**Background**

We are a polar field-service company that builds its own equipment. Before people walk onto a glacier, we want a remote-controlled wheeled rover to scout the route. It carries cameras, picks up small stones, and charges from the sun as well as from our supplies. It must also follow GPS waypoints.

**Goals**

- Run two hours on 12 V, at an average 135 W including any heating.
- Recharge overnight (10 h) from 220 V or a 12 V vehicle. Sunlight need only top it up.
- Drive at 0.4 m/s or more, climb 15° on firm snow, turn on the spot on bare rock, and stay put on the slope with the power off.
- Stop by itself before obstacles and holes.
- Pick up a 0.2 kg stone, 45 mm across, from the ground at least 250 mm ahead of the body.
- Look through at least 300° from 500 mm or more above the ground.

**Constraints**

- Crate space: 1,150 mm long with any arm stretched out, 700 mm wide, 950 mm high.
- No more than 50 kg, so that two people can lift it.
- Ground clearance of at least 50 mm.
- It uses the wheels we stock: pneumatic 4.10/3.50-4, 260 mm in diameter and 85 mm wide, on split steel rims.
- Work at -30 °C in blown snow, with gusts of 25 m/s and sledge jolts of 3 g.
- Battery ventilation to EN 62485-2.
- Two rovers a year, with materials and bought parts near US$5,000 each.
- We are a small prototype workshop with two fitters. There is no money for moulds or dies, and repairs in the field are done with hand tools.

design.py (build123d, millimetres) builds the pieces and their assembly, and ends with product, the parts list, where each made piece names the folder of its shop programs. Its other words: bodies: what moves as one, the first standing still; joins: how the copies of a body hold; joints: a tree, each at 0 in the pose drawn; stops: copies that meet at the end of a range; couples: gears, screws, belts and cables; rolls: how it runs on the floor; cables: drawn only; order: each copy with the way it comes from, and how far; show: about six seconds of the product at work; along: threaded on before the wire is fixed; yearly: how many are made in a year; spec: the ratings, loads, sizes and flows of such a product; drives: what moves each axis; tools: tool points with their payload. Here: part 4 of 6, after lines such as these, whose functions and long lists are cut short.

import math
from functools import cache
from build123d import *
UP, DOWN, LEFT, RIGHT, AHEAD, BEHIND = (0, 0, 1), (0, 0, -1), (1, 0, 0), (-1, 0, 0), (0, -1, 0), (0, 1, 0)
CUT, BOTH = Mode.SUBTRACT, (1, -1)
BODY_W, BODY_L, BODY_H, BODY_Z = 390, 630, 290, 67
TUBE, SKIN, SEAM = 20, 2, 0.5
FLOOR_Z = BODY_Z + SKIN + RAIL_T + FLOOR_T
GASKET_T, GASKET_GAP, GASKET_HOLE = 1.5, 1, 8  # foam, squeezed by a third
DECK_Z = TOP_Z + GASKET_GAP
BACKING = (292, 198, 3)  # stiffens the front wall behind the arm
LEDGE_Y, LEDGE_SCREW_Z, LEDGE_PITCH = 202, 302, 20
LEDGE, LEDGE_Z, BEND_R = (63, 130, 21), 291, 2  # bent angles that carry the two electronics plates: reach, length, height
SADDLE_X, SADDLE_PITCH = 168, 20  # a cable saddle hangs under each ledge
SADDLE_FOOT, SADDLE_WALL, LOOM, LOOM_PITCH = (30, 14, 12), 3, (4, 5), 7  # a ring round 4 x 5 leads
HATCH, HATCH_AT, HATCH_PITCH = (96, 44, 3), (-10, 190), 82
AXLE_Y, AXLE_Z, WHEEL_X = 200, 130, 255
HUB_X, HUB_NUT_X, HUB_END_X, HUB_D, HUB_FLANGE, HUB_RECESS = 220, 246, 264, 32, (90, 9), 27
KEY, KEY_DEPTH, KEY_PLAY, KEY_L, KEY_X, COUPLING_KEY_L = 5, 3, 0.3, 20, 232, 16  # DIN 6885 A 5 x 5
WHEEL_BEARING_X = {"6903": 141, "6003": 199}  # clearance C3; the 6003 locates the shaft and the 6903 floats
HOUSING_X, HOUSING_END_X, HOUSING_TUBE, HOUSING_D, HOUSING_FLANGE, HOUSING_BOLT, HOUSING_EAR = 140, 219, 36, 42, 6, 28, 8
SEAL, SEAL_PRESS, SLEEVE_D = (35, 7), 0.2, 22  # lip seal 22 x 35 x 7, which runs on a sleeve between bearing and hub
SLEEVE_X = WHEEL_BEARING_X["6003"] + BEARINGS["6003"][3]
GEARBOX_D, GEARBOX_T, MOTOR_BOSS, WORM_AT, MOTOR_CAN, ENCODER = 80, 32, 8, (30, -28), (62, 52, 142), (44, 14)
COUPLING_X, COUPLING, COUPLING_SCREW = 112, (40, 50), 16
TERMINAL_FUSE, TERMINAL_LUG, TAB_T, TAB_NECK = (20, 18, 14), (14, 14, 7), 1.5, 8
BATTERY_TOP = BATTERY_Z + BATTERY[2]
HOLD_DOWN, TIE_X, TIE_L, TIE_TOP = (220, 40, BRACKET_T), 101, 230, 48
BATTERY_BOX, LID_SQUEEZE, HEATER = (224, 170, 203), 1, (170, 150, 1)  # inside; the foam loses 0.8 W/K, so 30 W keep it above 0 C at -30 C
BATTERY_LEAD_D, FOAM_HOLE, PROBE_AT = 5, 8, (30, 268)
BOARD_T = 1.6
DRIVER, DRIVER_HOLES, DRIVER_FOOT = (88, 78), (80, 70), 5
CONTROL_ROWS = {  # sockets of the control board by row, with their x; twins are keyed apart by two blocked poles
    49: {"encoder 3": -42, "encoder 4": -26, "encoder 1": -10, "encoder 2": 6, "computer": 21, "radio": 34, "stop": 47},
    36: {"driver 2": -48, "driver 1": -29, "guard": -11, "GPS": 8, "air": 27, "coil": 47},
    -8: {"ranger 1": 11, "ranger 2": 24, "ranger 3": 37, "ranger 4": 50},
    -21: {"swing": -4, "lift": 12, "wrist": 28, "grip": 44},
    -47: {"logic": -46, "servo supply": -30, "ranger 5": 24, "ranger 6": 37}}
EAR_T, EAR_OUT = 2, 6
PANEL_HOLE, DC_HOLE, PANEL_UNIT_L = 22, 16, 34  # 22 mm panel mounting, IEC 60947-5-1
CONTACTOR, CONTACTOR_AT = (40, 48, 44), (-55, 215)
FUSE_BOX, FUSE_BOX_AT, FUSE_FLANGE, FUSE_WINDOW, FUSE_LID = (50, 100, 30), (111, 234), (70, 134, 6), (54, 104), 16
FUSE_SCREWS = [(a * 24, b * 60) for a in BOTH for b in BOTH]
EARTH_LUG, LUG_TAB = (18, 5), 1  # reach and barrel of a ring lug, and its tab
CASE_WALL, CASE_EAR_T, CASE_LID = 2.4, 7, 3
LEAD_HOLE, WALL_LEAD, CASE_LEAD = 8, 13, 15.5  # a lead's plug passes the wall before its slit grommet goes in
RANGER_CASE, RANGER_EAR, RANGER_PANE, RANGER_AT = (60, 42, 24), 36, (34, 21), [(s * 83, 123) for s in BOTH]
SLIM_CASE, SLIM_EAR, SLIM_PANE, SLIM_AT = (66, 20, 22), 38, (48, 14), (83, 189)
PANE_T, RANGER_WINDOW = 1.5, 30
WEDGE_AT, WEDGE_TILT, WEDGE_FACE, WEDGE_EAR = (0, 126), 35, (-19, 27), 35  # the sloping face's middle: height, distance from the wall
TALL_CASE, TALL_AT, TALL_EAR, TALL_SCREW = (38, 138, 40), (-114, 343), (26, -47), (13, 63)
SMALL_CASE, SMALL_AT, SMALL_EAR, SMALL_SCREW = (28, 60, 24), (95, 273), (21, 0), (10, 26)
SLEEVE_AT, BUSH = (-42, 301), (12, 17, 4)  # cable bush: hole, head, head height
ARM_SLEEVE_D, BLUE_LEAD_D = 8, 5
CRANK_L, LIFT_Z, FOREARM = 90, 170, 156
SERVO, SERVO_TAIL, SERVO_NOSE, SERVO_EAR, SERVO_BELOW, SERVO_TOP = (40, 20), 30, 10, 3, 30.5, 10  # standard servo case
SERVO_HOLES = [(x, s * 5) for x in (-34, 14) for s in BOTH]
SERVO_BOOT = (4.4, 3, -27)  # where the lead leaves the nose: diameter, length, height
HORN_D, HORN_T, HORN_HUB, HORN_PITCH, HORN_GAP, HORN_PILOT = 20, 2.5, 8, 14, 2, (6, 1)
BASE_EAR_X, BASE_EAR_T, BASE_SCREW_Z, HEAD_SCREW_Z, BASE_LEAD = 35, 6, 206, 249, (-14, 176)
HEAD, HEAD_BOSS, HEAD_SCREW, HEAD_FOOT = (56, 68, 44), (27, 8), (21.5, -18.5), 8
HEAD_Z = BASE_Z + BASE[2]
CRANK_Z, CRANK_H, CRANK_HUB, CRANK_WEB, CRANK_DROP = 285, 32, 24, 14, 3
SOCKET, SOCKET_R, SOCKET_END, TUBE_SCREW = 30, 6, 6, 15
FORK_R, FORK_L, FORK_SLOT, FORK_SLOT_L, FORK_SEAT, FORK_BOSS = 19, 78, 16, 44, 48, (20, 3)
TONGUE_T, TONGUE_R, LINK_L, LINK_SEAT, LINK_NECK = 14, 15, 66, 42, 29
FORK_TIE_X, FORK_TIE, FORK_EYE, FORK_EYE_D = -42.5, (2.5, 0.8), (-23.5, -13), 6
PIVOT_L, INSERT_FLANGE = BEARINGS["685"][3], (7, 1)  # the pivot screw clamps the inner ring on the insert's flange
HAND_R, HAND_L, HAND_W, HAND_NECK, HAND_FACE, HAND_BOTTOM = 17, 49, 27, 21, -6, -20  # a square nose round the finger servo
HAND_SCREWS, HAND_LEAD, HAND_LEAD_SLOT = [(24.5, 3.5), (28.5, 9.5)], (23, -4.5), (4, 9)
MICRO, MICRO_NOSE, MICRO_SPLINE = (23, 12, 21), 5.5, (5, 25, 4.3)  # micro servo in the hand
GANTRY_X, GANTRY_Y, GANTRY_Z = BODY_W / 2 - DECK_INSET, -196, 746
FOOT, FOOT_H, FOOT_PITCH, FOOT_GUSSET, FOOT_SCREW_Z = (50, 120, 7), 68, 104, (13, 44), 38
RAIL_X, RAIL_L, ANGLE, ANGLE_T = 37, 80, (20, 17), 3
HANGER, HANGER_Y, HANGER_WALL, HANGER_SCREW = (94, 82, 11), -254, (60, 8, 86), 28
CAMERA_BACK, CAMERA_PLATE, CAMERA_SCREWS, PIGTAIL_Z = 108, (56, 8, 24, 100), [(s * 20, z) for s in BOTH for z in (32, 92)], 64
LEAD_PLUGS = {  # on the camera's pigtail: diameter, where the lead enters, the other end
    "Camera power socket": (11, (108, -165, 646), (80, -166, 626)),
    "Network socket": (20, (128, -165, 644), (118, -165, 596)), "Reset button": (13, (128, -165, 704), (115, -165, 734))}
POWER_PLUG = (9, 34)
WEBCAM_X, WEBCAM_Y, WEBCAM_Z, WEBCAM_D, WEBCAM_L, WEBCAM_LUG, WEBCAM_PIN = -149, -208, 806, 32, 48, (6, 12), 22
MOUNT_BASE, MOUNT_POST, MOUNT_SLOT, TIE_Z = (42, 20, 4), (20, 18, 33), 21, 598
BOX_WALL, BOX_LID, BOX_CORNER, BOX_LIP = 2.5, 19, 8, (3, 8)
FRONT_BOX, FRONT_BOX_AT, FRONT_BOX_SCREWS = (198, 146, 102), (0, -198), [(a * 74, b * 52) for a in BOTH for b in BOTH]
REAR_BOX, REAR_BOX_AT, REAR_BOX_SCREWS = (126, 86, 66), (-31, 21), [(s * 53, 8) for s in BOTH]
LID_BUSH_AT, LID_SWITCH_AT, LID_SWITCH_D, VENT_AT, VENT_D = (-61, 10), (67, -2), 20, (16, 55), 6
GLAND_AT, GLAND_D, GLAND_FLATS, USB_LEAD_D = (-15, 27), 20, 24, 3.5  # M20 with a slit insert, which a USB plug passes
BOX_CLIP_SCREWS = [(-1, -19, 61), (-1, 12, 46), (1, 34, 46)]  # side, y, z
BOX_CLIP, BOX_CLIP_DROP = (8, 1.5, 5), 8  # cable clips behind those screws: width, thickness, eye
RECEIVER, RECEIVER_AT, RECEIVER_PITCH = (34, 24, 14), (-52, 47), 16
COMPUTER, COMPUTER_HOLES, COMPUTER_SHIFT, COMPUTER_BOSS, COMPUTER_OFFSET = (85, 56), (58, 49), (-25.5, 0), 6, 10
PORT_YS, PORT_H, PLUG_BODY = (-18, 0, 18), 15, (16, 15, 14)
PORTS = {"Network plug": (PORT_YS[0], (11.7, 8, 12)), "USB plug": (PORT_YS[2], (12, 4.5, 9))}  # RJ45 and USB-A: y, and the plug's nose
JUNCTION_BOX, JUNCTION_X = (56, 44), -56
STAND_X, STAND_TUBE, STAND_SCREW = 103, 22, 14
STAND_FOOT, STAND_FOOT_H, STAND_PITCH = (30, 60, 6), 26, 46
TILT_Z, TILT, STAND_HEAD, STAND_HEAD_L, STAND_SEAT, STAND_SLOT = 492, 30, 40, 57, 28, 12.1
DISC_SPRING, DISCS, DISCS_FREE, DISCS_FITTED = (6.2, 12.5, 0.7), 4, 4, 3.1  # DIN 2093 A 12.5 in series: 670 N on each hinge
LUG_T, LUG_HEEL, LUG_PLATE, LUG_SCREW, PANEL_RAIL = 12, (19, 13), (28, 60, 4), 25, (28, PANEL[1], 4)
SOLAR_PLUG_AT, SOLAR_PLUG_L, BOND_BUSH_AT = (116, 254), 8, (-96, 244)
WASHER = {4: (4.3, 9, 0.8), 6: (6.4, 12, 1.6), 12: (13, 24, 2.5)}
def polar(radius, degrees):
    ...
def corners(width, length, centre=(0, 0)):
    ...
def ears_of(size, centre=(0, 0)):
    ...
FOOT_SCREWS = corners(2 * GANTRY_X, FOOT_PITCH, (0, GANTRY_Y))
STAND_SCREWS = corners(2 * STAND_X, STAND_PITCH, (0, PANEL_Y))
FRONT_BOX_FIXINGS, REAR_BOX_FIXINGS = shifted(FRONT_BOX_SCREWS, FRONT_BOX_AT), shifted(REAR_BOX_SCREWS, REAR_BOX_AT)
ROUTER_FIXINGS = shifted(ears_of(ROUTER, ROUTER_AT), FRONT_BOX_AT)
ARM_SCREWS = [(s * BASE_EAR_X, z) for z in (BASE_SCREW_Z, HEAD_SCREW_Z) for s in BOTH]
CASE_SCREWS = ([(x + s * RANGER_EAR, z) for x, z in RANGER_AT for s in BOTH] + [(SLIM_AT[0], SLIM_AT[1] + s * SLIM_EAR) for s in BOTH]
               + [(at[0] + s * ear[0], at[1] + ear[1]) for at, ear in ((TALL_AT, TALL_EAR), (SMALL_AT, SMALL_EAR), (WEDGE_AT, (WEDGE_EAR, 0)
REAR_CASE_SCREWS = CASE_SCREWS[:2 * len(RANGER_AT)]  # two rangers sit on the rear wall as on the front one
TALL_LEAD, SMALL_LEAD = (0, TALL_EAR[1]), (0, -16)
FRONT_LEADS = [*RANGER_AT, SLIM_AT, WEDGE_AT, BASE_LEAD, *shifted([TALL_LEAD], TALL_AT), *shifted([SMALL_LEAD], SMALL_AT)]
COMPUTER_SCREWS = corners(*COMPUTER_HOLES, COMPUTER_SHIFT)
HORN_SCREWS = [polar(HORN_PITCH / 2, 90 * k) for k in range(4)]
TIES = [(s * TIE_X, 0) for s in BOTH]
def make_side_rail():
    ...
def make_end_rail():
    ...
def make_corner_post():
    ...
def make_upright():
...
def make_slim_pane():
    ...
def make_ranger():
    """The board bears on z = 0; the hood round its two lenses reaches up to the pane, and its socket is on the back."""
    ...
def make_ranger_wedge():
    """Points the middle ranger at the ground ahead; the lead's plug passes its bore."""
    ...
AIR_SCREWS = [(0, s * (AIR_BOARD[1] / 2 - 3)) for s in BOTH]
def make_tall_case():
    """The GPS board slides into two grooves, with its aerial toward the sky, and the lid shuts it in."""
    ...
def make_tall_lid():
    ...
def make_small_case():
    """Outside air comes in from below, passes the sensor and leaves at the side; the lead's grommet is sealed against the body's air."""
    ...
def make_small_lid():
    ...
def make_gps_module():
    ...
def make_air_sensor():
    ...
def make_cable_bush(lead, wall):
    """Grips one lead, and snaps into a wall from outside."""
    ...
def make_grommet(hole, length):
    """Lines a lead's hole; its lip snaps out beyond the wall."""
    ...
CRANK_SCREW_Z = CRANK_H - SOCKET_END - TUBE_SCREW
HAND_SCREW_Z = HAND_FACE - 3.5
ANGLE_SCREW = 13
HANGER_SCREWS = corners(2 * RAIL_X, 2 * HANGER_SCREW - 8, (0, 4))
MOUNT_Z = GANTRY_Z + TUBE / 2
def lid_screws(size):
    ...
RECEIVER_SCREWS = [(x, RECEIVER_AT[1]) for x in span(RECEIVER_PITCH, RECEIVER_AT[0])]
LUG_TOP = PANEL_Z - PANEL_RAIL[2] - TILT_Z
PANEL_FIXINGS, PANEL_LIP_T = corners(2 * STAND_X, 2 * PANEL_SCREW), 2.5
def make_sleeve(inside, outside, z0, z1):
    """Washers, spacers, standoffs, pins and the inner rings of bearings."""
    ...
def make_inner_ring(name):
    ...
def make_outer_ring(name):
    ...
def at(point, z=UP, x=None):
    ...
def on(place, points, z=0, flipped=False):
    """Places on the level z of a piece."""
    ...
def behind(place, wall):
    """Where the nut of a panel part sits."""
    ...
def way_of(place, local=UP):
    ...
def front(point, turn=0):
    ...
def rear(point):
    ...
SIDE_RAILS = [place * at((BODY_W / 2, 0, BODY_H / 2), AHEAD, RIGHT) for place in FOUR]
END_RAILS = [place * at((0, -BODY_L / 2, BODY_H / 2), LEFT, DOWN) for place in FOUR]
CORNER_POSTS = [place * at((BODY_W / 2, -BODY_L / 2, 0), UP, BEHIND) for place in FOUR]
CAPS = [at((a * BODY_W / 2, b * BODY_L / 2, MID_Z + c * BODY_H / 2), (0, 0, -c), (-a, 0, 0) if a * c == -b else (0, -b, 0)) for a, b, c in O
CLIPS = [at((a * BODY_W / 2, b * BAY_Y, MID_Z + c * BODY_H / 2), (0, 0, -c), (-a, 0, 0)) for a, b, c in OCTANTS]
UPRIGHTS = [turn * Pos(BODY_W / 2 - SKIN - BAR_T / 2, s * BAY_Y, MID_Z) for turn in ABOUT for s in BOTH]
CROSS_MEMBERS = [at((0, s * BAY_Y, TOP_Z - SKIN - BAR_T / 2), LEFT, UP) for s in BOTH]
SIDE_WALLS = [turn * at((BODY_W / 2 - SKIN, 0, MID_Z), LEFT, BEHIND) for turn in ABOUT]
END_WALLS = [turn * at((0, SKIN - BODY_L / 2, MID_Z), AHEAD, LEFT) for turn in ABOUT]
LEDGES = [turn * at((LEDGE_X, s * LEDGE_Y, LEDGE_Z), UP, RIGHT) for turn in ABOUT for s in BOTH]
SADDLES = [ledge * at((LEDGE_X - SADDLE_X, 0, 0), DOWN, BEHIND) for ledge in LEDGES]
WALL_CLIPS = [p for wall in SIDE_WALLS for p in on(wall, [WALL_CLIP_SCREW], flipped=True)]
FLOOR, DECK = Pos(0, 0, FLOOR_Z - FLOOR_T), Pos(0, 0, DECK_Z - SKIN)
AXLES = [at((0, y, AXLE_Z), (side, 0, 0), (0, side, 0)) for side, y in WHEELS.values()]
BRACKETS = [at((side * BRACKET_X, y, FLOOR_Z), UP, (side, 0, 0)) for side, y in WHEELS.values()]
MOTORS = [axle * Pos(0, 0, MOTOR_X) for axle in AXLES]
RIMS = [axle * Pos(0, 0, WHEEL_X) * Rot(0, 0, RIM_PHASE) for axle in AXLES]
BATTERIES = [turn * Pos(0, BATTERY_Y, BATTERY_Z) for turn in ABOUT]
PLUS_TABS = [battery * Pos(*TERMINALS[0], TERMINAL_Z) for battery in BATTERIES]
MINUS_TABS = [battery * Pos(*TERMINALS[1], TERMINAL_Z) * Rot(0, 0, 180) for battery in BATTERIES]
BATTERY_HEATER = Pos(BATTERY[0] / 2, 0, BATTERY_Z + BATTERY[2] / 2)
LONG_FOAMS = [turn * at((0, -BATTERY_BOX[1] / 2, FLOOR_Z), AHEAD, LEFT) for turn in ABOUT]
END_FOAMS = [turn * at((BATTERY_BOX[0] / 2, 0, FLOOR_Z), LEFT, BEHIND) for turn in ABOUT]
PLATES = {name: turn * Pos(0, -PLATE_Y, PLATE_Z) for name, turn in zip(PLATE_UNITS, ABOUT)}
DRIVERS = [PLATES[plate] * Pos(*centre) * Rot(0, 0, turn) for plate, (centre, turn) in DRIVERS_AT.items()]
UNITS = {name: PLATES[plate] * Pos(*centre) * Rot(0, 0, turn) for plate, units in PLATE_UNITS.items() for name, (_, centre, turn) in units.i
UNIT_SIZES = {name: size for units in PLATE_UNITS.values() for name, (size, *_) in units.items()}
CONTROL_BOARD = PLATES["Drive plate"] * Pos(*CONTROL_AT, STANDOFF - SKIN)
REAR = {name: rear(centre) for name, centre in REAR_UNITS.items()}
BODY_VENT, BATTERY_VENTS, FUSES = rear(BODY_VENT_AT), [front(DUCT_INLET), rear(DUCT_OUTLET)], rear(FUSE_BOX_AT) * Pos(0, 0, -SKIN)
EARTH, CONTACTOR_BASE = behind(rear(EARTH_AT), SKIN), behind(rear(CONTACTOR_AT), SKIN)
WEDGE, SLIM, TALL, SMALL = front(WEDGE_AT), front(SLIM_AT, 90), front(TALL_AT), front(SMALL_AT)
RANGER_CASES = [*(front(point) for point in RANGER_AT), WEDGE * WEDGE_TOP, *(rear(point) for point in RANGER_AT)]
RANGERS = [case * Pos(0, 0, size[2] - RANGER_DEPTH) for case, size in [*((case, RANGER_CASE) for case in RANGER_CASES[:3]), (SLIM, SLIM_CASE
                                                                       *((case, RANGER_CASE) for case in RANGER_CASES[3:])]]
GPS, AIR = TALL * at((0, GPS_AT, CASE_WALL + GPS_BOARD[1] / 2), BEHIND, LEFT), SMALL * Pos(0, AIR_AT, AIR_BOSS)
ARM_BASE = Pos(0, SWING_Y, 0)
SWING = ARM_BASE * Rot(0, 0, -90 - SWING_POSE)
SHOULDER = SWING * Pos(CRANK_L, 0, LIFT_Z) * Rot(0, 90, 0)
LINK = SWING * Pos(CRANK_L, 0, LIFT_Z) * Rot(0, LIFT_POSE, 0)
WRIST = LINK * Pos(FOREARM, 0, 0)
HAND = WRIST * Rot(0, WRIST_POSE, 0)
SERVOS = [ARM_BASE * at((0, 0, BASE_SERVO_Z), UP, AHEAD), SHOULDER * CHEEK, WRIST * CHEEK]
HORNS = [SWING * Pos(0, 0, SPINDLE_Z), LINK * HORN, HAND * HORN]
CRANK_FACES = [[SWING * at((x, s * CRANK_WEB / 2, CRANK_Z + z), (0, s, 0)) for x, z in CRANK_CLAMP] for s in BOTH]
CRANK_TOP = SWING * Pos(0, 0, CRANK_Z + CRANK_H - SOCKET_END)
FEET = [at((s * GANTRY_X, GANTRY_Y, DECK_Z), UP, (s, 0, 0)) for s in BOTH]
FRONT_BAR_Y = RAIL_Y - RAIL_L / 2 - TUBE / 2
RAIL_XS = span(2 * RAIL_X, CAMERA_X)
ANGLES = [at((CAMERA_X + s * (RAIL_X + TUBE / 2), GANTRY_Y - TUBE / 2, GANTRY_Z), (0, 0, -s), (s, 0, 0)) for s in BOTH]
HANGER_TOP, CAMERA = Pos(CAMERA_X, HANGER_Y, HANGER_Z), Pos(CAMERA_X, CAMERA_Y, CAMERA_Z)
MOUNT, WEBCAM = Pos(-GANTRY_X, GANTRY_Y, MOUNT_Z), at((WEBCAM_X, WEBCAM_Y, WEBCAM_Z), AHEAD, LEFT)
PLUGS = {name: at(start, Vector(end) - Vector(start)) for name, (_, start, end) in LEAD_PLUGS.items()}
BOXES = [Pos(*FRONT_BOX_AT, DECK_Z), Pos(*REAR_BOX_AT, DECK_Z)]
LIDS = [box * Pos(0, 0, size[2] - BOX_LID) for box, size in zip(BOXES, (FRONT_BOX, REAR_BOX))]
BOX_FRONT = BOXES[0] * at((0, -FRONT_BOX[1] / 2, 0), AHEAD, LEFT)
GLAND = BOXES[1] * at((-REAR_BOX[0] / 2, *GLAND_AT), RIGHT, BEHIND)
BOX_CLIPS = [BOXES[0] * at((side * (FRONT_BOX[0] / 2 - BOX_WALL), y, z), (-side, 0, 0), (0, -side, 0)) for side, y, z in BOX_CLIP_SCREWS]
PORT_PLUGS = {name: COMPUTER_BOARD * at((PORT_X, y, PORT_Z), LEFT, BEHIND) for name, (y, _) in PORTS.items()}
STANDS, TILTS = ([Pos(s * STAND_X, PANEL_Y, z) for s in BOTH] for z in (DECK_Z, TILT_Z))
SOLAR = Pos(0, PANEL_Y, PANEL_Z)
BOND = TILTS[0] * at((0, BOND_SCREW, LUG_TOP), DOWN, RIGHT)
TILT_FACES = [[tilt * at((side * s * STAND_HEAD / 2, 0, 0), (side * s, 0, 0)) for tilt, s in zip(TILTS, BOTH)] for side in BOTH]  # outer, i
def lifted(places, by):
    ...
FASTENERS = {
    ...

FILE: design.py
    "control board": ("Socket screw M3x6", on(CONTROL_BOARD, CONTROL_POSTS, BOARD_T)),
    **{f"{name} nuts": ("Clinch nut M4", on(plate, UNIT_SCREWS[name], -SKIN, True)) for name, plate in PLATES.items()},
    **{f"{name} units": ("Button screw M4x8", on(plate, UNIT_SCREWS[name], EAR_T)) for name, plate in PLATES.items()},
    "panel nuts": ("Panel nut", [behind(place, SKIN) for name, place in REAR.items() if name != "DC inlet"]),
    "DC inlet": ("DC inlet nut", [behind(REAR["DC inlet"], SKIN)]),
    "body vent": ("Body vent nut", [behind(BODY_VENT, SKIN)]),
    "battery vents": ("Battery vent nut", [behind(vent, SKIN) for vent in BATTERY_VENTS]),
    "rear studs": ("Stud M4x12", [behind(rear(p), 0) for p in REAR_STUDS]),
    "earth": ("Lock nut M4", lifted([EARTH], LUG_TAB)),
    "contactor": ("Lock nut M4", on(CONTACTOR_BASE, ears_of(CONTACTOR), EAR_T)),
    "fuse block": ("Button screw M4x8", on(FUSES, FUSE_SCREWS, SKIN)),

    "rangers": ("Tapping screw 2.2x6.5", [p for ranger in RANGERS for p in on(ranger, RANGER_SCREWS, -BOARD_T, True)]),
    "cases": ("Socket screw M3x12", [front(p) * Pos(0, 0, CASE_EAR_T) for p in CASE_SCREWS]),
    "rear case nuts": ("Clinch nut M3", on(END_WALLS[1], on_wall(REAR_CASE_SCREWS), flipped=True)),
    "rear cases": ("Socket screw M3x12", [rear(p) * Pos(0, 0, CASE_EAR_T) for p in REAR_CASE_SCREWS]),
    "ground ranger": ("Black tapping screw 2.9x13", on(RANGER_CASES[2], [(s * RANGER_EAR, 0) for s in BOTH], CASE_EAR_T)),
    "air sensor": ("Tapping screw 2.2x6.5", on(AIR, AIR_SCREWS, BOARD_T)),
    "tall lid": ("Black tapping screw 2.9x9.5", on(TALL, corners(2 * TALL_SCREW[0], 2 * TALL_SCREW[1]), TALL_CASE[2])),
    "small lid": ("Tapping screw 2.2x9.5", on(SMALL, corners(2 * SMALL_SCREW[0], 2 * SMALL_SCREW[1]), SMALL_CASE[2])),

    "arm nuts": ("Clinch nut M5", on(END_WALLS[0], on_wall(ARM_SCREWS), -BACKING[2], True)),
    "arm base": ("Socket screw M5x16", [front(p) * Pos(0, 0, BASE_EAR_T) for p in ARM_SCREWS]),
    "arm head": ("Black tapping screw 2.9x16", on(ARM_BASE, [(s * HEAD_SCREW[0], HEAD_SCREW[1]) for s in BOTH], HEAD_Z + HEAD_FOOT)),
    "servos": ("Black tapping screw 2.9x9.5", [p for servo in SERVOS for p in on(servo, SERVO_HOLES, -SERVO_EAR, True)]),
    "swing horn": ("Pan screw M3x6", on(HORNS[0], HORN_SCREWS, -HORN_T, True)),
    "horns": ("Black tapping screw 2.9x9.5", [p for horn in HORNS[1:] for p in on(horn, HORN_SCREWS, -HORN_T, True)]),
    "crank washers": ("Washer M4", [CRANK_TOP, *CRANK_FACES[0], *CRANK_FACES[1]]),
    "crank": ("Socket screw M4x12", lifted([CRANK_TOP], WASHER[4][2])),
    "crank clamp": ("Socket screw M4x25", lifted(CRANK_FACES[0], WASHER[4][2])),
    "crank nuts": ("Lock nut M4", lifted(CRANK_FACES[1], WASHER[4][2])),
    "sockets": ("Pan screw M4x10", [SWING * at((CRANK_L + SOCKET / 2, 0, CRANK_Z + CRANK_SCREW_Z), LEFT),
                                    LINK * at((LINK_SEAT + TUBE_SCREW, 0, -SOCKET / 2), DOWN)]),
    "forks": ("Pan screw M4x16", [fork * at((-FORK_SEAT - TUBE_SCREW, 0, s * FORK_R), (0, 0, s)) for fork, s in ((SHOULDER, -1), (WRIST, 1))]),
    "inserts": ("Pivot insert", [tongue * at((0, TONGUE_T / 2, 0), BEHIND) for tongue in (LINK, HAND)]),
    "pivots": ("Pivot screw", [tongue * at((0, FORK_SLOT / 2 + PIVOT_L, 0), BEHIND) for tongue in (LINK, HAND)]),
    "hand cover": ("Tapping screw 2.2x9.5", on(HAND, HAND_SCREWS, HAND_SCREW_Z, True)),

    "feet": ("Button screw M4x16", on(DECK, FOOT_SCREWS, SKIN + FOOT[2])),
    "post feet": ("Socket screw M5x10", [foot * at((SOCKET / 2, 0, FOOT_SCREW_Z), LEFT) for foot in FEET]),
    "post nuts": ("Slot nut", [foot * at((TUBE / 2, 0, FOOT_SCREW_Z), LEFT, UP) for foot in FEET]),
    "post tops": ("Button screw M5x35", [Pos(GANTRY_X, GANTRY_Y, MOUNT_Z), MOUNT * Pos(0, 0, MOUNT_BASE[2])]),
    "rail roots": ("Button screw M5x35", [at((x, GANTRY_Y + TUBE / 2, GANTRY_Z), BEHIND) for x in RAIL_XS]),
    "front bar": ("Socket screw M5x35", [at((x, FRONT_BAR_Y - TUBE / 2, GANTRY_Z), AHEAD) for x in RAIL_XS]),
    "angles": ("Button screw M5x8", [angle * p for angle in ANGLES for p in (at((ANGLE_SCREW, ANGLE_T, 0), BEHIND), at((ANGLE_T, ANGLE_SCREW, 0), LEFT))]),
    "crossbar nuts": ("Slot nut", [angle * at((ANGLE_SCREW, 0, 0), BEHIND, LEFT) for angle in ANGLES]),
    "rail nuts": ("Slot nut", [angle * at((0, ANGLE_SCREW, 0), LEFT, BEHIND) for angle in ANGLES]
                  + [HANGER_TOP * at((x, y, 0), DOWN, AHEAD) for x, y in HANGER_SCREWS]),
    "hanger": ("Socket screw M5x16", on(HANGER_TOP, HANGER_SCREWS, -HANGER[2], True)),
    "camera": ("Socket screw M4x16", [CAMERA * at((x, CAMERA_BACK + HANGER_WALL[1], z), BEHIND) for x, z in CAMERA_SCREWS]),
    "webcam": ("Black tapping screw 2.9x19", [WEBCAM * at((-MOUNT_POST[0] / 2, -WEBCAM_PIN, 4), RIGHT)]),

    "boxes": ("Button screw M4x8", on(DECK, FRONT_BOX_FIXINGS + REAR_BOX_FIXINGS, SKIN + BOX_WALL)),
    "router": ("Button screw M4x12", on(DECK, ROUTER_FIXINGS, SKIN + BOX_WALL + EAR_T)),
    "receiver": ("Pan screw M3x10", on(BOX_FRONT, RECEIVER_SCREWS)),
    "box clips": ("Pan screw M3x10", [behind(clip, BOX_WALL) for clip in BOX_CLIPS]),
    "box clip nuts": ("Lock nut M3", lifted(BOX_CLIPS, BOX_CLIP[1])),
    "box vent": ("Vent nut", [behind(BOX_FRONT * Pos(*VENT_AT), BOX_WALL)]),
    "camera switch": ("Switch nut", [behind(LIDS[0] * Pos(*LID_SWITCH_AT, BOX_LID), BOX_WALL)]),
    "gland": ("Gland nut", [behind(GLAND, BOX_WALL)]),
    "computer": ("Tapping screw 2.2x6.5", on(BOXES[1], COMPUTER_SCREWS, BOX_WALL + COMPUTER_BOSS + BOARD_T)),
    "lids": ("Tapping screw 3.5x13", [p for lid, size in zip(LIDS, (FRONT_BOX, REAR_BOX)) for p in on(lid, lid_screws(size), 4)]),

    "solar connector": ("Connector nut", on(DECK, [SOLAR_PLUG_AT], flipped=True)),
    "stand feet": ("Button screw M4x12", on(DECK, STAND_SCREWS, SKIN + STAND_FOOT[2])),
    "stand posts": ("Pan screw M4x10", [stand * at((0, SOCKET / 2, STAND_FOOT[2] + STAND_SCREW), BEHIND) for stand in STANDS]),
    "stand heads": ("Pan screw M4x16", [tilt * at((0, -STAND_HEAD / 2, -STAND_SEAT - STAND_SCREW), AHEAD) for tilt in TILTS]),
    "tilt washers": ("Washer M6", TILT_FACES[0] + TILT_FACES[1]),
    "tilt bolts": ("Socket screw M6x55", lifted(TILT_FACES[0], WASHER[6][2])),
    "tilt springs": ("Disc spring stack", lifted(TILT_FACES[1], WASHER[6][2])),
    "tilt nuts": ("Lock nut M6", lifted(TILT_FACES[1], WASHER[6][2] + DISCS_FITTED)),
    "lugs": ("Button screw M4x8", [p for tilt in TILTS for p in on(tilt, [(0, s * LUG_SCREW) for s in BOTH], LUG_TOP - LUG_PLATE[2], True)]),
    "panel": ("Button screw M4x14", on(SOLAR, PANEL_FIXINGS, -PANEL_RAIL[2], True)),
    "frame nuts": ("Lock nut M4", on(SOLAR, PANEL_FIXINGS, PANEL_LIP_T)),
    "bond": ("Button screw M4x6", lifted([BOND], LUG_TAB)),
}


def seats(piece):
    return [place for name, places in FASTENERS.values() if name == piece for place in places]


def fasteners(use, part=0, of=1):
    """Names and places of the copies for one use, or of one of its equal parts."""
    piece, places = FASTENERS[use]
    uses = list(FASTENERS)
    first = sum(len(FASTENERS[u][1]) for u in uses[:uses.index(use)] if FASTENERS[u][0] == piece)
    size = len(places) // of
    return {f"{piece}-{first + k + 1}": places[k] for k in range(part * size, (part + 1) * size)}


def each(piece, *numbers):
    return [f"{piece}-{n}" for n in numbers]


def firsts(*pieces):
    return [f"{piece}-1" for piece in pieces]


# Cables
# Red and black leads are single cores. Grey ones, and the black ones of motors, heater, relay, inlets, panel connector and USB, are sheathed and
# hold all cores of their part. Two thick black sleeves gather the leads of the arm and of the panel. Inside the body the leads are laced into
# looms that run through the four saddles. Sensor leads are plugged at both ends; the servos' leads part at in-line plugs behind the front wall,
# and all leads that pass a deck under that deck, and these plugs are not drawn

RED_LEAD, BLACK_LEAD, BLUE_LEAD, WHITE_LEAD = "red rubber", "black rubber", "#3a68b8 plastic", "white plastic"
GREY_LEAD, ORANGE_LEAD, EARTH_LEAD = "grey plastic", "orange plastic", "#9cc028 plastic"
SOCKETS = {name: (x, y) for y, row in CONTROL_ROWS.items() for name, x in row.items()}
LANE_X, GATE_Y, GATE_PITCH = 137, 88, 6  # beside the battery box, and under the cross members
OVER_Z, DECK_LANE_Z, UNDER_Z = 344, 335, 281  # over the plates, below the decks' holes, and between the plates and the motors
FRONT_LANE, TURN_LANE = -280, 258  # behind the front wall, and where the looms turn after their saddles
LOOM_Z = LEDGE_Z - SADDLE_FOOT[2] - LOOM_SIZE[0] / 2
SERVO_CORE = 1.6  # 0.5 mm2


def point(place, *local):
    return tuple((place * Pos(*local)).position)


def laid(d, route):
    """Points of a run on the chassis: straight between its corners, which are rounded."""
    route = [Vector(p) for p in route]
    ways = [(b - a).normalized() for a, b in zip(route, route[1:])]
    out = [(route[0], ways[0])]
    for k in range(1, len(route) - 1):
        reach = 3.6 * d * math.tan(math.radians(ways[k - 1].get_angle(ways[k])) / 2)
        room = min((route[k + s] - route[k]).length * (0.95 if k + s in (0, len(route) - 1) else 0.49) for s in BOTH)
        reach = min(max(reach, 2 * d), room)
        out += [(route[k] - ways[k - 1] * reach, ways[k - 1]), (route[k] + ways[k] * reach, ways[k])]
    return [["chassis", list(p), list(way)] for p, way in out + [(route[-1], ways[-1])]]


def hung(body, place, *points):
    """Points of a free loop, each with its direction, in a body's own coordinates."""
    return [[body, list(point(place, *p)), list(way_of(place, tuple(Vector(way).normalized())))] for p, way in points]


def cable(d, finish, route=(), *loops):
    return {"d": d, "finish": finish, "through": (laid(d, route) if route else []) + [p for loop in loops for p in loop]}


def cores(d, finishes, *run):
    """Single cores that run side by side."""
    middle = cable(d, finishes[0], *run)
    shifts = [0.6 * d * (k - (len(finishes) - 1) / 2) for k in range(len(finishes))]
    return [{**middle, "finish": finish, "through": [[body, [v + shift for v in p], way] for body, p, way in middle["through"]]}
            for finish, shift in zip(finishes, shifts)]


def pair(d, route):
    return cores(d, (BLACK_LEAD, RED_LEAD), route)


def on_board(name):
    return point(CONTROL_BOARD, *SOCKETS[name], BOARD_T)


def on_unit(name, x=0, y=0):
    return point(UNITS[name], x, y, UNIT_SIZES[name][2])


def on_driver(k, x, y=-30, height=14):
    return point(DRIVERS[k], x, y, DRIVER_FOOT + BOARD_T + height)


def rise(start, z=OVER_Z):
    return [start, (*start[:2], z)]


def hop(start, end):
    """Between two units on one plate."""
    return [*rise(start), *rise(end)[::-1]]


def to_gate(start, row=0, fan=0, z=OVER_Z):
    """Every lead leaves its plate over the inner edge, so that the plate swings up on its loom and opens the way to the motors and the rear wall."""
    return [*rise(start, z), (start[0] + fan, math.copysign(GATE_Y + row * GATE_PITCH, start[1]), z)]


def plate_to_plate(start, end, x):
    return [*to_gate(start), (x, -GATE_Y, OVER_Z), (x, GATE_Y, OVER_Z), *to_gate(end)[::-1]]


def slot_at(side, slot):
    """The x and z of a slot in a saddle; the slots count outward, row by row upward."""
    row, column = divmod(slot, LOOM[1])
    return side * (SADDLE_X + (column - (LOOM[1] - 1) / 2) * LOOM_PITCH), LOOM_Z + (row - (LOOM[0] - 1) / 2) * LOOM_PITCH


def loom(start, side, slot, to=TURN_LANE, level=OVER_Z):
    """From a plate, down beside the battery box, and along the side wall through one slot of a saddle."""
    (x, z), (row, column) = slot_at(side, slot), divmod(slot, LOOM[1])
    run = to_gate(start, row, -side * column * GATE_PITCH, level)
    return [*run, (x, run[-1][1], level), (x, run[-1][1], z), (x, to, z)]


def from_tab(tab, block, slot):
    start = point(tab, TAB_NECK + block[0], 0, block[2] / 2)
    x, z = slot_at(math.copysign(1, start[0]), slot)
    return [start, (x, *start[1:]), (x, LEDGE_Y - 40, z), (x, TURN_LANE, z)]


def crossing(run, back=0, up=0):
    """Takes a run that ends on the far side over the motor and the duct, under the rear plate."""
    from_left = [(x, TURN_LANE + back, UNDER_Z + up) for x in (85, -30)]
    return [*run, *(from_left if run[-1][0] > 0 else from_left[::-1])]


def to_rear(name, x=0, z=0):
    end = point(REAR[name], x, z, -PANEL_UNIT_L)
    return [(end[0], TURN_LANE, end[2]), end]


def to_fuses(run, terminal):
    """Leads on to one of the terminals on the fuse block's back, which count row by row upward."""
    row, column = divmod(terminal, 4)
    end = point(FUSES, 12 * column - 18, 10 * row - 42, -FUSE_FLANGE[2] - FUSE_BOX[2])
    return [*run, (end[0], TURN_LANE, end[2]), end]


def through_front(socket, side, slot, hole, *inside):
    """From the control board through a front saddle and the front wall."""
    return [*loom(on_board(socket), side, slot, FRONT_LANE), (hole[0], FRONT_LANE, hole[1]), *inside]


def motor_leads(k):
    """Power into the side of the end cap, and the signal lead into the side of the encoder."""
    side, (x, y, _), top = BOTH[k % 2], point(MOTORS[k], WORM_AT[0], 0, WORM_AT[1]), AXLE_Z + MOTOR_CAN[2]
    return [cable(5, BLACK_LEAD, [*loom(on_driver(k // 2, 12 * side - 12), side, 5, y), (x + side * MOTOR_CAN[0] / 2, y, top - 11)]),
            cable(3, GREY_LEAD, [*loom(on_board(f"encoder {k + 1}"), side, 15, y), (x + side * ENCODER[0] / 2, y, top + ENCODER[1] / 2)])]


def service_loop(k, hole, end, across=0, up=0):
    """From the battery box through the clip on a side wall to the rear plate: a battery lifts out with what is stuck on it."""
    x, y, z = point(WALL_CLIPS[k], 0, up - BOX_CLIP_DROP, BOX_CLIP[1] + BOX_CLIP[2] / 2 + across)
    lane = math.copysign(LANE_X - across, x)
    return [(lane, *hole), (lane, y - 25, z), (x, y - 25, z), (x, y + 25, z), (lane, GATE_Y, z), (lane, GATE_Y, OVER_Z), *to_gate(end)[::-1]]


def probe_lead(name, x, y, k):
    """A charger's temperature probe, stuck on the battery."""
    across, up = polar(1.16, 90 + 120 * k)
    hole = (across - PROBE_AT[0], PROBE_AT[1] + up)
    return cable(2, GREY_LEAD, [(10 * k - 70, hole[0], BATTERY_TOP), (10 * k - 70, *hole), *service_loop(1, hole, on_unit(name, x, y), across, up)])


def into_box(start, box, hole, *inside):
    """From a plate, up through the deck and the floor of a box."""
    return [*rise(start, DECK_LANE_Z), point(box, *hole, DECK_LANE_Z - DECK_Z), *(point(box, *p) for p in inside)]


def through_clip(k, reach=10):
    """Passes a clip of the front box from back to front."""
    side, y, z = BOX_CLIP_SCREWS[k]
    return [(side * (FRONT_BOX[0] / 2 - BOX_WALL - BOX_CLIP[1] - BOX_CLIP[2] / 2), y + s * reach, z - BOX_CLIP_DROP) for s in BOTH]


def over_crank(x):
    """The arm's leads share one sleeve from the front wall over the crank; its bight is the slack for the swing."""
    return (hung("chassis", Pos(x, 0, 0), ((SLEEVE_AT[0], -BODY_L / 2 - BUSH[2] - 1, SLEEVE_AT[1]), AHEAD), ((-56, -366, 319), (0.1, -1, 0.5)))
            + hung("swing link", SWING * Pos(x, 0, 0), ((44, -8, 329), (0.2, 1, -0.15)), ((58, 21, 305), (0.4, 0.1, -1)), ((74, 22, 274), (0.7, 0, -1))))


def servo_lead(signal, *run):
    """Three cores side by side: ground, 6 V and signal."""
    return cores(SERVO_CORE, (BLACK_LEAD, RED_LEAD, signal), *run)


def arm_lead(socket, slot, x, finish, *rest):
    hole = (SLEEVE_AT[0] + x, SLEEVE_AT[1])
    return servo_lead(finish, through_front(socket, -1, slot, hole, (hole[0], 8 - BODY_L / 2, hole[1])), over_crank(x), *rest)


def fork_eye(side, shift=0):
    """A lead's place in the eye of a fork's tie; side is -1 where the eye is turned over."""
    return (FORK_TIE_X, FORK_EYE[0] + shift, side * FORK_EYE[1]), LEFT


def to_servo(side):
    """From the tie along the servo's flank and round into its boot."""
    z, y, nose = side * FORK_EYE[1], SERVO_BOOT[2] - FORK_R, SERVO_NOSE + SERVO_BOOT[1]
    return [fork_eye(side, -0.5), ((nose, y + 4, z), LEFT), ((nose + 6.5, y + 2, z / 2), (0, -0.3, side)), ((nose, y, 0), RIGHT)]


def pigtail(*ends):
    root = point(CAMERA, 0, CAMERA_BACK - CAMERA_PLATE[1], PIGTAIL_Z)
    return cable(3.5, WHITE_LEAD, (), hung("chassis", Pos(), (root, BEHIND), ((root[0], root[1] + 20, root[2]), BEHIND), ((40, -178, 708), (1, 0, 0.9)),
                                           ((92, -172, 762), LEFT),
                                           ((128, -178, 725), (0.3, 0, -1)), *ends))


def plug_end(name):
    return LEAD_PLUGS[name][1], way_of(PLUGS[name])


PANEL_SLEEVE = [(p, (-37, 10, -40)) for p in ((8, 228, 465), (-29, 238, 425))]


def panel_lead(y, finish):
    return cable(3.5, finish, (), hung("solar panel", SOLAR, ((JUNCTION_X - 8, y, 0), (0.6, 0, -1)), ((-20, y + 8, -24), (1, 0.2, -0.35))),
                 hung("chassis", Pos(0, y, 0), ((20, 222, 484), (0, 0.2, -1)), *PANEL_SLEEVE, ((-30, 246, 392), (0.7, 0.2, -1))),
                 hung("chassis", Pos(*SOLAR_PLUG_AT, DECK_Z), ((-70, y, 13), (1, 0, -0.15)), ((-8, y, 7), LEFT)))


POWER_MOUTH = at(LEAD_PLUGS["Camera power socket"][2], way_of(PLUGS["Camera power socket"]))
TIE_EYE = (-GANTRY_X, GANTRY_Y + TUBE / 2 + 3.6, TIE_Z)
HEATER_LEAD = point(BATTERY_HEATER, 3.5, 10, HEATER[1] / 2 - 18)
NETWORK_LEAD, USB_LEAD = (point(PORT_PLUGS[name], 0, s * PLUG_BODY[2] / 2, PLUG_BODY[0] - 3) for name, s in zip(PORTS, (-1, 1)))
SWING_BOOT = point(SERVOS[0], SERVO_NOSE + SERVO_BOOT[1], 0, SERVO_BOOT[2])
CABLES = [
    # Batteries, heater, main switch, battery guard and chargers
    cable(BATTERY_LEAD_D, RED_LEAD, [*crossing(from_tab(PLUS_TABS[0], TERMINAL_FUSE, 6), up=BATTERY_LEAD_D), *to_rear("Main switch", -4, 4)]),
    cable(BATTERY_LEAD_D, RED_LEAD, [*from_tab(PLUS_TABS[1], TERMINAL_FUSE, 6), *to_rear("Main switch", 4, 4)]),
    cable(BATTERY_LEAD_D, BLACK_LEAD, to_fuses(crossing(from_tab(MINUS_TABS[0], TERMINAL_LUG, 1)), 16)),
    cable(BATTERY_LEAD_D, BLACK_LEAD, to_fuses(from_tab(MINUS_TABS[1], TERMINAL_LUG, 1), 18)),
    cable(3, BLACK_LEAD, [HEATER_LEAD, (HEATER_LEAD[0], PROBE_AT[0], HEATER_LEAD[2]), (HEATER_LEAD[0], *PROBE_AT),
                          *service_loop(0, PROBE_AT, on_unit("Heater relay", -8, 4))]),
    cable(4, BLACK_LEAD, to_fuses(loom(on_unit("Heater relay", 0, 4), 1, 7), 24)),
    *(cable(2.5, GREY_LEAD, hop(on_unit(name, x, y), on_unit("Heater relay", 8, y_in)))
      for name, x, y, y_in in (("Mains charger", 12, 10, -4), ("DC charger", 24, 0, 4))),
    cable(5, RED_LEAD, to_fuses(crossing(to_rear("Main switch", 0, 6)[::-1], back=BATTERY_LEAD_D), 19)),
    cable(4, RED_LEAD, [*loom(on_unit("Battery guard", 14, 12), -1, 12), *to_rear("Main switch", -5, -2)]),
    *pair(4, to_fuses(loom(on_unit("Battery guard", -14, 12), 1, 18), 23)),
    cable(2.5, GREY_LEAD, plate_to_plate(on_board("guard"), on_unit("Battery guard", 0, 12), LANE_X + 5)),
    cable(5, BLACK_LEAD, [*loom(on_unit("Mains charger", 66, 24), -1, 4), *to_rear("Mains inlet")]),
    cable(3, EARTH_LEAD, [*to_rear("Mains inlet", 0, 5)[::-1], point(EARTH, 0, -30, 64), point(EARTH, 0, -40, 1.6),
                          point(EARTH, 0, -EARTH_LUG[0], EARTH_LUG[1] / 2)]),
    cable(4, BLACK_LEAD, [*loom(on_unit("DC charger", 20, -21), -1, 2), *to_rear("DC inlet")]),
    cable(4, BLACK_LEAD, [*rise(on_unit("Solar controller", 24, -18), DECK_LANE_Z), *rise((*SOLAR_PLUG_AT, DECK_Z - SOLAR_PLUG_L), DECK_LANE_Z)[::-1]]),
    *(core for name, x, y, d, slot, terminal in (
        ("Mains charger", -60, 24, 3, 0, 3), ("DC charger", 10, 21, 3, 2, 7), ("Solar controller", -20, 21, 3, 10, 11),
        ("Logic regulator", 10, -14, 2.4, 11, 2), ("Servo regulator", 16, -16, 3, 12, 6), ("Camera regulator", -10, -14, 2.4, 13, 10))
      for core in pair(d, to_fuses(loom(on_unit(name, x, y), 1, slot), terminal))),
    *(probe_lead(name, x, y, k) for k, (name, x, y) in enumerate((("Mains charger", -40, 24), ("DC charger", -10, 21), ("Solar controller", -26, -18)))),
    panel_lead(1.8, RED_LEAD), panel_lead(-1.8, BLACK_LEAD), cable(9, BLACK_LEAD, (), hung("chassis", Pos(), *PANEL_SLEEVE)),
    # The blue lead bonds the panel to the minus bus, against static from blown snow; its free run under the panel is the slack for the whole tilt
    cable(BLUE_LEAD_D, BLUE_LEAD, (), hung("solar panel", BOND, ((EARTH_LUG[0], 0, EARTH_LUG[1] / 2), LEFT), ((STAND_X + 66, -4, 2), LEFT)),
          hung("chassis", Pos(*BOND_BUSH_AT, DECK_Z), ((0, -12, 138), DOWN), ((0, -14, 80), DOWN), ((0, 0, 8), DOWN)),
          laid(BLUE_LEAD_D, to_fuses(loom((*BOND_BUSH_AT, DECK_Z - 4), 1, 19, level=DECK_LANE_Z), 14))),
    # Drives and the stop circuit
    cable(7, RED_LEAD, [point(REAR["Main switch"], 2, -4, -PANEL_UNIT_L), point(REAR["Main switch"], 2, -4, -75), point(CONTACTOR_BASE, 0, -12, 72),
                        point(CONTACTOR_BASE, 0, -12, CONTACTOR[2])]),
    cable(7, RED_LEAD, [point(CONTACTOR_BASE, CONTACTOR[0] / 2, 0, 24), (FUSE_BOX_AT[0] - FUSE_BOX[0] / 2, *point(CONTACTOR_BASE, 0, 0, 24)[1:])]),
    *(cable(5, finish, to_fuses(loom(on_driver(k, x), 1, 5 * k + 3 + pole), 4 * (2 * k + pole)))
      for k in range(2) for pole, (x, finish) in enumerate(((12, RED_LEAD), (24, BLACK_LEAD)))),
    cable(2.5, GREY_LEAD, [*loom(on_board("coil"), -1, 11, TURN_LANE - 10), point(CONTACTOR_BASE, 0, 14, 66), point(CONTACTOR_BASE, 0, 14, CONTACTOR[2])]),
    cable(3, GREY_LEAD, [*loom(on_board("stop"), -1, 16), *to_rear("Stop button")]),
    *(lead for k in range(4) for lead in motor_leads(k)),
    cable(3, GREY_LEAD, hop(on_board("driver 1"), on_driver(0, 0, 31, 9))),
    cable(3, GREY_LEAD, plate_to_plate(on_board("driver 2"), on_driver(1, 0, 31, 9), -LANE_X - 5)),
    # Regulated rails
    *pair(2, to_fuses(loom(on_board("logic"), 1, 16), 21)),
    *pair(3, hop(on_board("servo supply"), on_unit("Servo regulator", -16, 5))),
    *pair(2, into_box(on_unit("Logic regulator", -10, 14), BOXES[0], (-5, 52), (-5, 52, 16), (-5, 18, 16))),
    *pair(2, into_box(on_unit("Logic regulator", 10, 14), BOXES[1], (48, -19), (48, -19, 36), (-30, -22, 36), (-30, -22, 10))),
    *pair(2, into_box(on_unit("Camera regulator", 10, 14), BOXES[0], (5, 52), (5, 52, 38), *through_clip(2, 18), (*LID_SWITCH_AT, 38),
                      (*LID_SWITCH_AT, FRONT_BOX[2] - 18))),
    # Computer, radio and sensors
    cable(3, GREY_LEAD, into_box(on_board("computer"), BOXES[1], (48, -13), (48, -13, 44), (-20, 24.5, 44), (-20, 24.5, 18.6))),
    cable(3, BLUE_LEAD, into_box(NETWORK_LEAD, BOXES[0], (0, 57), (0, 57, 20), (20, 18, 20))),
    cable(2.5, GREY_LEAD, into_box(on_board("radio"), BOXES[0], (0, 47), (0, 47, 38), through_clip(1, 28)[0], through_clip(1)[1], through_clip(0)[0],
                                   through_clip(0, 22)[1], (RECEIVER_AT[0], -41, RECEIVER_AT[1]), (RECEIVER_AT[0], -56.5, RECEIVER_AT[1]))),
    *(cable(2.5, GREY_LEAD, through_front(f"ranger {k + 1}", side, slot, hole, point(RANGERS[k], 0, 0, -6)))
      for k, side, slot, hole in ((0, 1, 0, RANGER_AT[0]), (1, -1, 0, RANGER_AT[1]), (3, 1, 2, SLIM_AT))),
    *(cable(2.5, GREY_LEAD, [*loom(on_board(f"ranger {k + 1}"), side, slot), (x, TURN_LANE, z), point(RANGERS[k], 0, 0, -6)])
      for k, side, slot, (x, z) in ((4, 1, 17, RANGER_AT[0]), (5, -1, 7, RANGER_AT[1]))),

    cable(2.5, GREY_LEAD, through_front("ranger 3", 1, 1, WEDGE_AT, point(WEDGE, 0, 0, 0), point(RANGERS[2], 0, 0, -6))),
    cable(3, GREY_LEAD, through_front("GPS", -1, 13, FRONT_LEADS[5], point(TALL, *TALL_LEAD, 19), point(GPS, 0, 0, -4))),
    cable(2.6, GREY_LEAD, through_front("air", 1, 3, FRONT_LEADS[6], point(SMALL, *SMALL_LEAD, 15), point(AIR, 0, -3, 4))),
    # Arm: each lead hangs in a loop between the bush, the forks' ties and the hand, long enough for the whole range of its joint
    *servo_lead(ORANGE_LEAD, through_front("swing", -1, 1, BASE_LEAD, (BASE_LEAD[0], -345, BASE_LEAD[1]), (BASE_LEAD[0], SWING_BOOT[1] - 5.2, SWING_BOOT[2]),
                                           (0, SWING_BOOT[1] - 5.2, SWING_BOOT[2]), SWING_BOOT)),
    cable(ARM_SLEEVE_D, BLACK_LEAD, (), over_crank(0)),
    *arm_lead("lift", 16, 1.5, ORANGE_LEAD, hung("swing link", SWING, ((104, 22, 254), (1, -0.4, -0.4)), ((116, -6, 242), (0, -1, -0.3)),
                                                ((98, -27, 236), (-1, 0, -0.3))), hung("swing link", SHOULDER, *to_servo(1))),
    *arm_lead("wrist", 17, 0, BLUE_LEAD, hung("swing link", SWING, ((102, 18, 266), (1, -0.6, -0.1)), ((110, -10, 258), (-0.2, -1, -0.4)),
                                             ((84, -25, 244), (-0.7, -0.1, -1))),
             hung("swing link", SHOULDER, fork_eye(1, 0.5), ((18, -27, -19), (1, -0.1, 0.1))),
             hung("forearm", LINK, ((30, -32, -42), LEFT), ((78, -28, -6), (0.7, 0.1, 1))), hung("forearm", WRIST, *to_servo(-1))),
    *arm_lead("grip", 18, -1.5, WHITE_LEAD, hung("swing link", SWING, ((104, 20, 268), (1, -0.4, -0.4)), ((116, -6, 228), (0, -0.4, -1))),
             hung("forearm", LINK, ((36, -25, 12), (0.7, -0.2, -1)), ((66, -25, -12), LEFT), ((92, -24, 4), (1, 0, 0.9))),
             hung("forearm", WRIST, fork_eye(-1, 0.5), ((-18, -20, 36), (0.5, 0.2, 1))),
             hung("hand", HAND, ((6, -11, 50), (1, 0.4, 0)), ((*HAND_LEAD, 24), DOWN), ((*HAND_LEAD, HAND_FACE + MICRO[2]), DOWN))),
    # Cameras; the blue lead has two cores, and the three plugs of the white pigtail hang free on it
    cable(BLUE_LEAD_D, BLUE_LEAD, [point(LIDS[0], LID_SWITCH_AT[0] - 8, LID_SWITCH_AT[1], 3), point(LIDS[0], 0, 0, -12), point(LIDS[0], *LID_BUSH_AT, -12),
                                   point(LIDS[0], *LID_BUSH_AT, BOX_LID + BUSH[2])],
          hung("chassis", Pos(), ((-22, -178, 545), (0.7, 0.1, 1))), hung("chassis", POWER_MOUTH, ((0, 0, POWER_PLUG[1]), DOWN), ((0, 0, 0), DOWN))),
    cable(POWER_PLUG[0], BLACK_LEAD, (), hung("chassis", POWER_MOUTH, ((0, 0, POWER_PLUG[1]), DOWN), ((0, 0, 0), DOWN))),
    pigtail(((133, -168, 685), (-0.1, 0, -1)), plug_end("Camera power socket")),
    pigtail(((135, -170, 685), DOWN), plug_end("Network socket")),
    cable(3.5, WHITE_LEAD, (), hung("chassis", Pos(), (LEAD_PLUGS["Network socket"][1], way_of(PLUGS["Network socket"], DOWN)), ((134, -165, 678), UP),
                                    plug_end("Reset button"))),
    cable(USB_LEAD_D, BLACK_LEAD, (), hung("chassis", Pos(), (point(WEBCAM, 0, 0, -WEBCAM_L / 2), BEHIND), ((-160, -166, 780), (-0.3, 0, -1)),
                                           ((-166, -178, 700), DOWN), (TIE_EYE, DOWN), ((-128, -160, 535), (0.3, 0.3, -1)),
                                           ((-122, -135, 455), (0, 0.5, -1)), ((-118, -70, 405), (0, 1, -0.3)), ((-118, -30, 398), (0, 1, 0.3)),
                                           ((-122, -32, 426), (0, -1, 0.2)), ((-126, -72, 412), (0, 0, -1)), ((-134, -28, 388), (0, 1, -0.1))),
          laid(USB_LEAD_D, [point(GLAND, 0, 0, 24), point(GLAND, 0, 0, -25), point(BOXES[1], 0, PORT_YS[2], 40), (*USB_LEAD[:2], DECK_Z + 40), USB_LEAD])),
]


if __name__ == "__main__":
    assembly = Compound(children=[
        *[place * make_side_rail() for place in SIDE_RAILS],  # Side rail
        *[place * make_end_rail() for place in END_RAILS],  # End rail
        *[place * make_corner_post() for place in CORNER_POSTS],  # Corner post
        *[place * make_upright() for place in UPRIGHTS],  # Upright
        *[place * make_cross_member() for place in CROSS_MEMBERS],  # Cross member
        CAPS[0] * make_corner_cap(),  # Corner cap-1
        CAPS[1] * make_corner_cap(),  # Corner cap-2
        *[place * make_corner_cap() for place in CAPS[4:]],  # Corner cap
        *[place * make_corner_cap() for place in CAPS[2:4]],  # Light corner cap
        *[place * make_edge_clip() for place in CLIPS[:2] + CLIPS[4:]],  # Edge clip
        *[place * make_edge_clip() for place in CLIPS[2:4]],  # Light edge clip
        FLOOR * make_floor(),  # Floor-1
        *[place * make_side_wall() for place in SIDE_WALLS],  # Side wall
        END_WALLS[0] * make_front_wall(),  # Front wall-1
        END_WALLS[1] * make_rear_wall(),  # Rear wall-1
        END_WALLS[0] * Pos(0, 0, -BACKING[2]) * make_backing_plate(),  # Backing plate-1
        *[place * make_wall_sealant() for place in SIDE_WALLS],  # Wall sealant
        *[place * make_plate_ledge() for place in LEDGES],  # Plate ledge
        *[place * make_cable_saddle() for place in SADDLES],  # Cable saddle
        DECK * Pos(0, 0, -GASKET_GAP) * make_deck_gasket(),  # Deck gasket-1
        DECK * make_front_deck(),  # Front deck-1
        DECK * make_middle_deck(),  # Middle deck-1
        DECK * make_rear_deck(),  # Rear deck-1
        Pos(*HATCH_AT, DECK_Z) * make_hatch_gasket(),  # Hatch gasket-1
        Pos(*HATCH_AT, DECK_Z) * make_hatch_cover(),  # Hatch cover-1

        *[place * make_drive_bracket() for place in BRACKETS],  # Drive bracket
        *[place * make_gearmotor() for place in MOTORS],  # Gearmotor
        *[place * make_motor_shaft() for place in MOTORS],  # Motor shaft
        *[axle * Pos(0, 0, COUPLING_X) * make_coupling() for axle in AXLES],  # Coupling
        *[axle * make_bearing_housing() for axle in AXLES],  # Bearing housing
        *[place * make_outer_ring("6003") for place in lifted(AXLES, WHEEL_BEARING_X["6003"])],  # Wheel bearing outer ring
        *[place * make_inner_ring("6003") for place in lifted(AXLES, WHEEL_BEARING_X["6003"])],  # Wheel bearing inner ring
        *[place * make_outer_ring("6903") for place in lifted(AXLES, WHEEL_BEARING_X["6903"])],  # Floating bearing outer ring
        *[place * make_inner_ring("6903") for place in lifted(AXLES, WHEEL_BEARING_X["6903"])],  # Floating bearing inner ring
        *[place * make_circlip() for place in lifted(AXLES, CIRCLIP_X[0])],  # Circlip
        *[place * make_shaft_seal() for place in lifted(AXLES, HOUSING_END_X - SEAL[1])],  # Shaft seal
        *[axle * make_stub_shaft() for axle in AXLES],  # Stub shaft
        *[axle * Pos(0, 0, SLEEVE_X) * make_seal_sleeve() for axle in AXLES],  # Seal sleeve
        *[axle * key_bed(*KEYWAYS[0][:2]).location * make_key(COUPLING_KEY_L) for axle in AXLES],  # Coupling key
        *[axle * key_bed(*KEYWAYS[1][:2]).location * make_key(KEY_L) for axle in AXLES],  # Key
        *[axle * make_wheel_hub() for axle in AXLES],  # Wheel hub
        *[axle * Pos(0, 0, HUB_END_X) * make_hub_cap() for axle in AXLES],  # Hub cap
        *[place * make_cap_ring() for place in lifted(AXLES, HUB_END_X + CAP_RING_Z)],  # Hub cap ring
        *[rim * make_rim_half(True) for rim in RIMS],  # Outer rim
        *[rim * Rot(0, 180, 0) * make_rim_half(False) for rim in RIMS],  # Inner rim
        *[rim * make_inner_tube() for rim in RIMS],  # Inner tube
        *[rim * make_tyre() for rim in RIMS],  # Tyre

        Pos(0, 0, FLOOR_Z) * make_battery_tray(),  # Battery tray-1
        Pos(0, 0, FLOOR_Z + SKIN) * make_battery_pad(),  # Battery pad-1
        *[place * make_battery() for place in BATTERIES],  # Battery
        Pos(0, 0, BATTERY_TOP) * make_battery_hold_down(),  # Battery hold-down-1
        *[Pos(x, y, BATTERY_TOP + TIE_TOP) * make_sleeve(0, 6, -TIE_L, 0) for x, y in TIES],  # Tie rod
        *[place * make_terminal_fuse() for place in PLUS_TABS],  # Terminal fuse
        *[place * make_terminal_lug() for place in MINUS_TABS],  # Terminal lug
        BATTERY_HEATER * make_battery_heater(),  # Battery heater-1
        LONG_FOAMS[0] * make_battery_box_front(),  # Battery box front-1
        LONG_FOAMS[1] * make_battery_box_back(),  # Battery box back-1
        *[place * make_battery_box_end() for place in END_FOAMS],  # Battery box end
        Pos(0, 0, BOX_LID_Z) * make_battery_box_lid(),  # Battery box lid-1
        *[behind(vent, SKIN) * make_battery_duct() for vent in BATTERY_VENTS],  # Battery duct
        *[vent * make_battery_vent() for vent in BATTERY_VENTS],  # Battery vent
        *[vent * make_vent_screen() for vent in BATTERY_VENTS],  # Battery vent screen
        PLATES["Drive plate"] * make_drive_plate(),  # Drive plate-1
        PLATES["Supply plate"] * make_supply_plate(),  # Supply plate-1
        *[place * make_motor_driver() for place in DRIVERS],  # Motor driver
        CONTROL_BOARD * make_control_board(),  # Control board-1
        CONTACTOR_BASE * make_unit(CONTACTOR, False),  # Contactor-1
        UNITS["Mains charger"] * make_unit(UNIT_SIZES["Mains charger"]),  # Mains charger-1
        UNITS["Solar controller"] * make_unit(UNIT_SIZES["Solar controller"], False),  # Solar controller-1
        UNITS["DC charger"] * make_unit(UNIT_SIZES["DC charger"]),  # DC charger-1
        UNITS["Logic regulator"] * make_unit(UNIT_SIZES["Logic regulator"]),  # Logic regulator-1
        UNITS["Servo regulator"] * make_unit(UNIT_SIZES["Servo regulator"]),  # Servo regulator-1
        UNITS["Camera regulator"] * make_unit(UNIT_SIZES["Camera regulator"]),  # Camera regulator-1
        UNITS["Heater relay"] * make_unit(UNIT_SIZES["Heater relay"], False),  # Heater relay-1
        UNITS["Battery guard"] * make_unit(UNIT_SIZES["Battery guard"], False),  # Battery guard-1
        FUSES * make_fuse_block(),  # Fuse block-1
        FUSES * make_fuse_lid(),  # Fuse lid-1
        REAR["Stop button"] * make_stop_button(),  # Stop button-1
        REAR["Main switch"] * make_main_switch(),  # Main switch-1
        REAR["Mains inlet"] * make_mains_inlet(),  # Mains inlet-1
        REAR["Mains inlet"] * make_inlet_cap("Mains inlet"),  # Mains inlet cap-1
        REAR["DC inlet"] * make_dc_inlet(),  # DC inlet-1
        REAR["DC inlet"] * make_inlet_cap("DC inlet"),  # DC inlet cap-1
        EARTH * Rot(0, 0, -90) * make_earth_lug(),  # Earth lug-1
        BOND * make_earth_lug(),  # Earth lug-2
        BODY_VENT * make_body_vent(),  # Body vent-1

        *[place * make_ranger_case() for place in RANGER_CASES],  # Ranger case
        *[place * Pos(0, 0, RANGER_CASE[2] - PANE_T) * make_ranger_pane() for place in RANGER_CASES],  # Ranger pane
        SLIM * make_slim_case(),  # Slim case-1
        SLIM * Pos(0, 0, SLIM_CASE[2] - PANE_T) * make_slim_pane(),  # Slim pane-1
        *[place * make_ranger() for place in RANGERS],  # Ranger
        WEDGE * make_ranger_wedge(),  # Ranger wedge-1
        TALL * make_tall_case(),  # Tall case-1
        TALL * Pos(0, 0, TALL_CASE[2] - CASE_LID) * make_tall_lid(),  # Tall lid-1
        GPS * make_gps_module(),  # GPS module-1
        SMALL * make_small_case(),  # Small case-1
        SMALL * Pos(0, 0, SMALL_CASE[2] - CASE_LID) * make_small_lid(),  # Small lid-1
        AIR * make_air_sensor(),  # Air sensor-1
        front(SLEEVE_AT) * make_cable_bush(ARM_SLEEVE_D, SKIN),  # Arm bush-1
        LIDS[0] * Pos(*LID_BUSH_AT, BOX_LID) * make_cable_bush(BLUE_LEAD_D, BOX_WALL),  # Lid bush-1
        Pos(*BOND_BUSH_AT, DECK_Z) * make_cable_bush(BLUE_LEAD_D, SKIN),  # Deck bush-1
        *[front(hole) * Pos(0, 0, -SKIN - BACKING[2]) * make_grommet(WALL_LEAD, SKIN + BACKING[2]) for hole in FRONT_LEADS],  # Wall grommet
        *[rear(hole) * Pos(0, 0, -SKIN) * make_grommet(WALL_LEAD, SKIN) for hole in RANGER_AT],  # Rear grommet
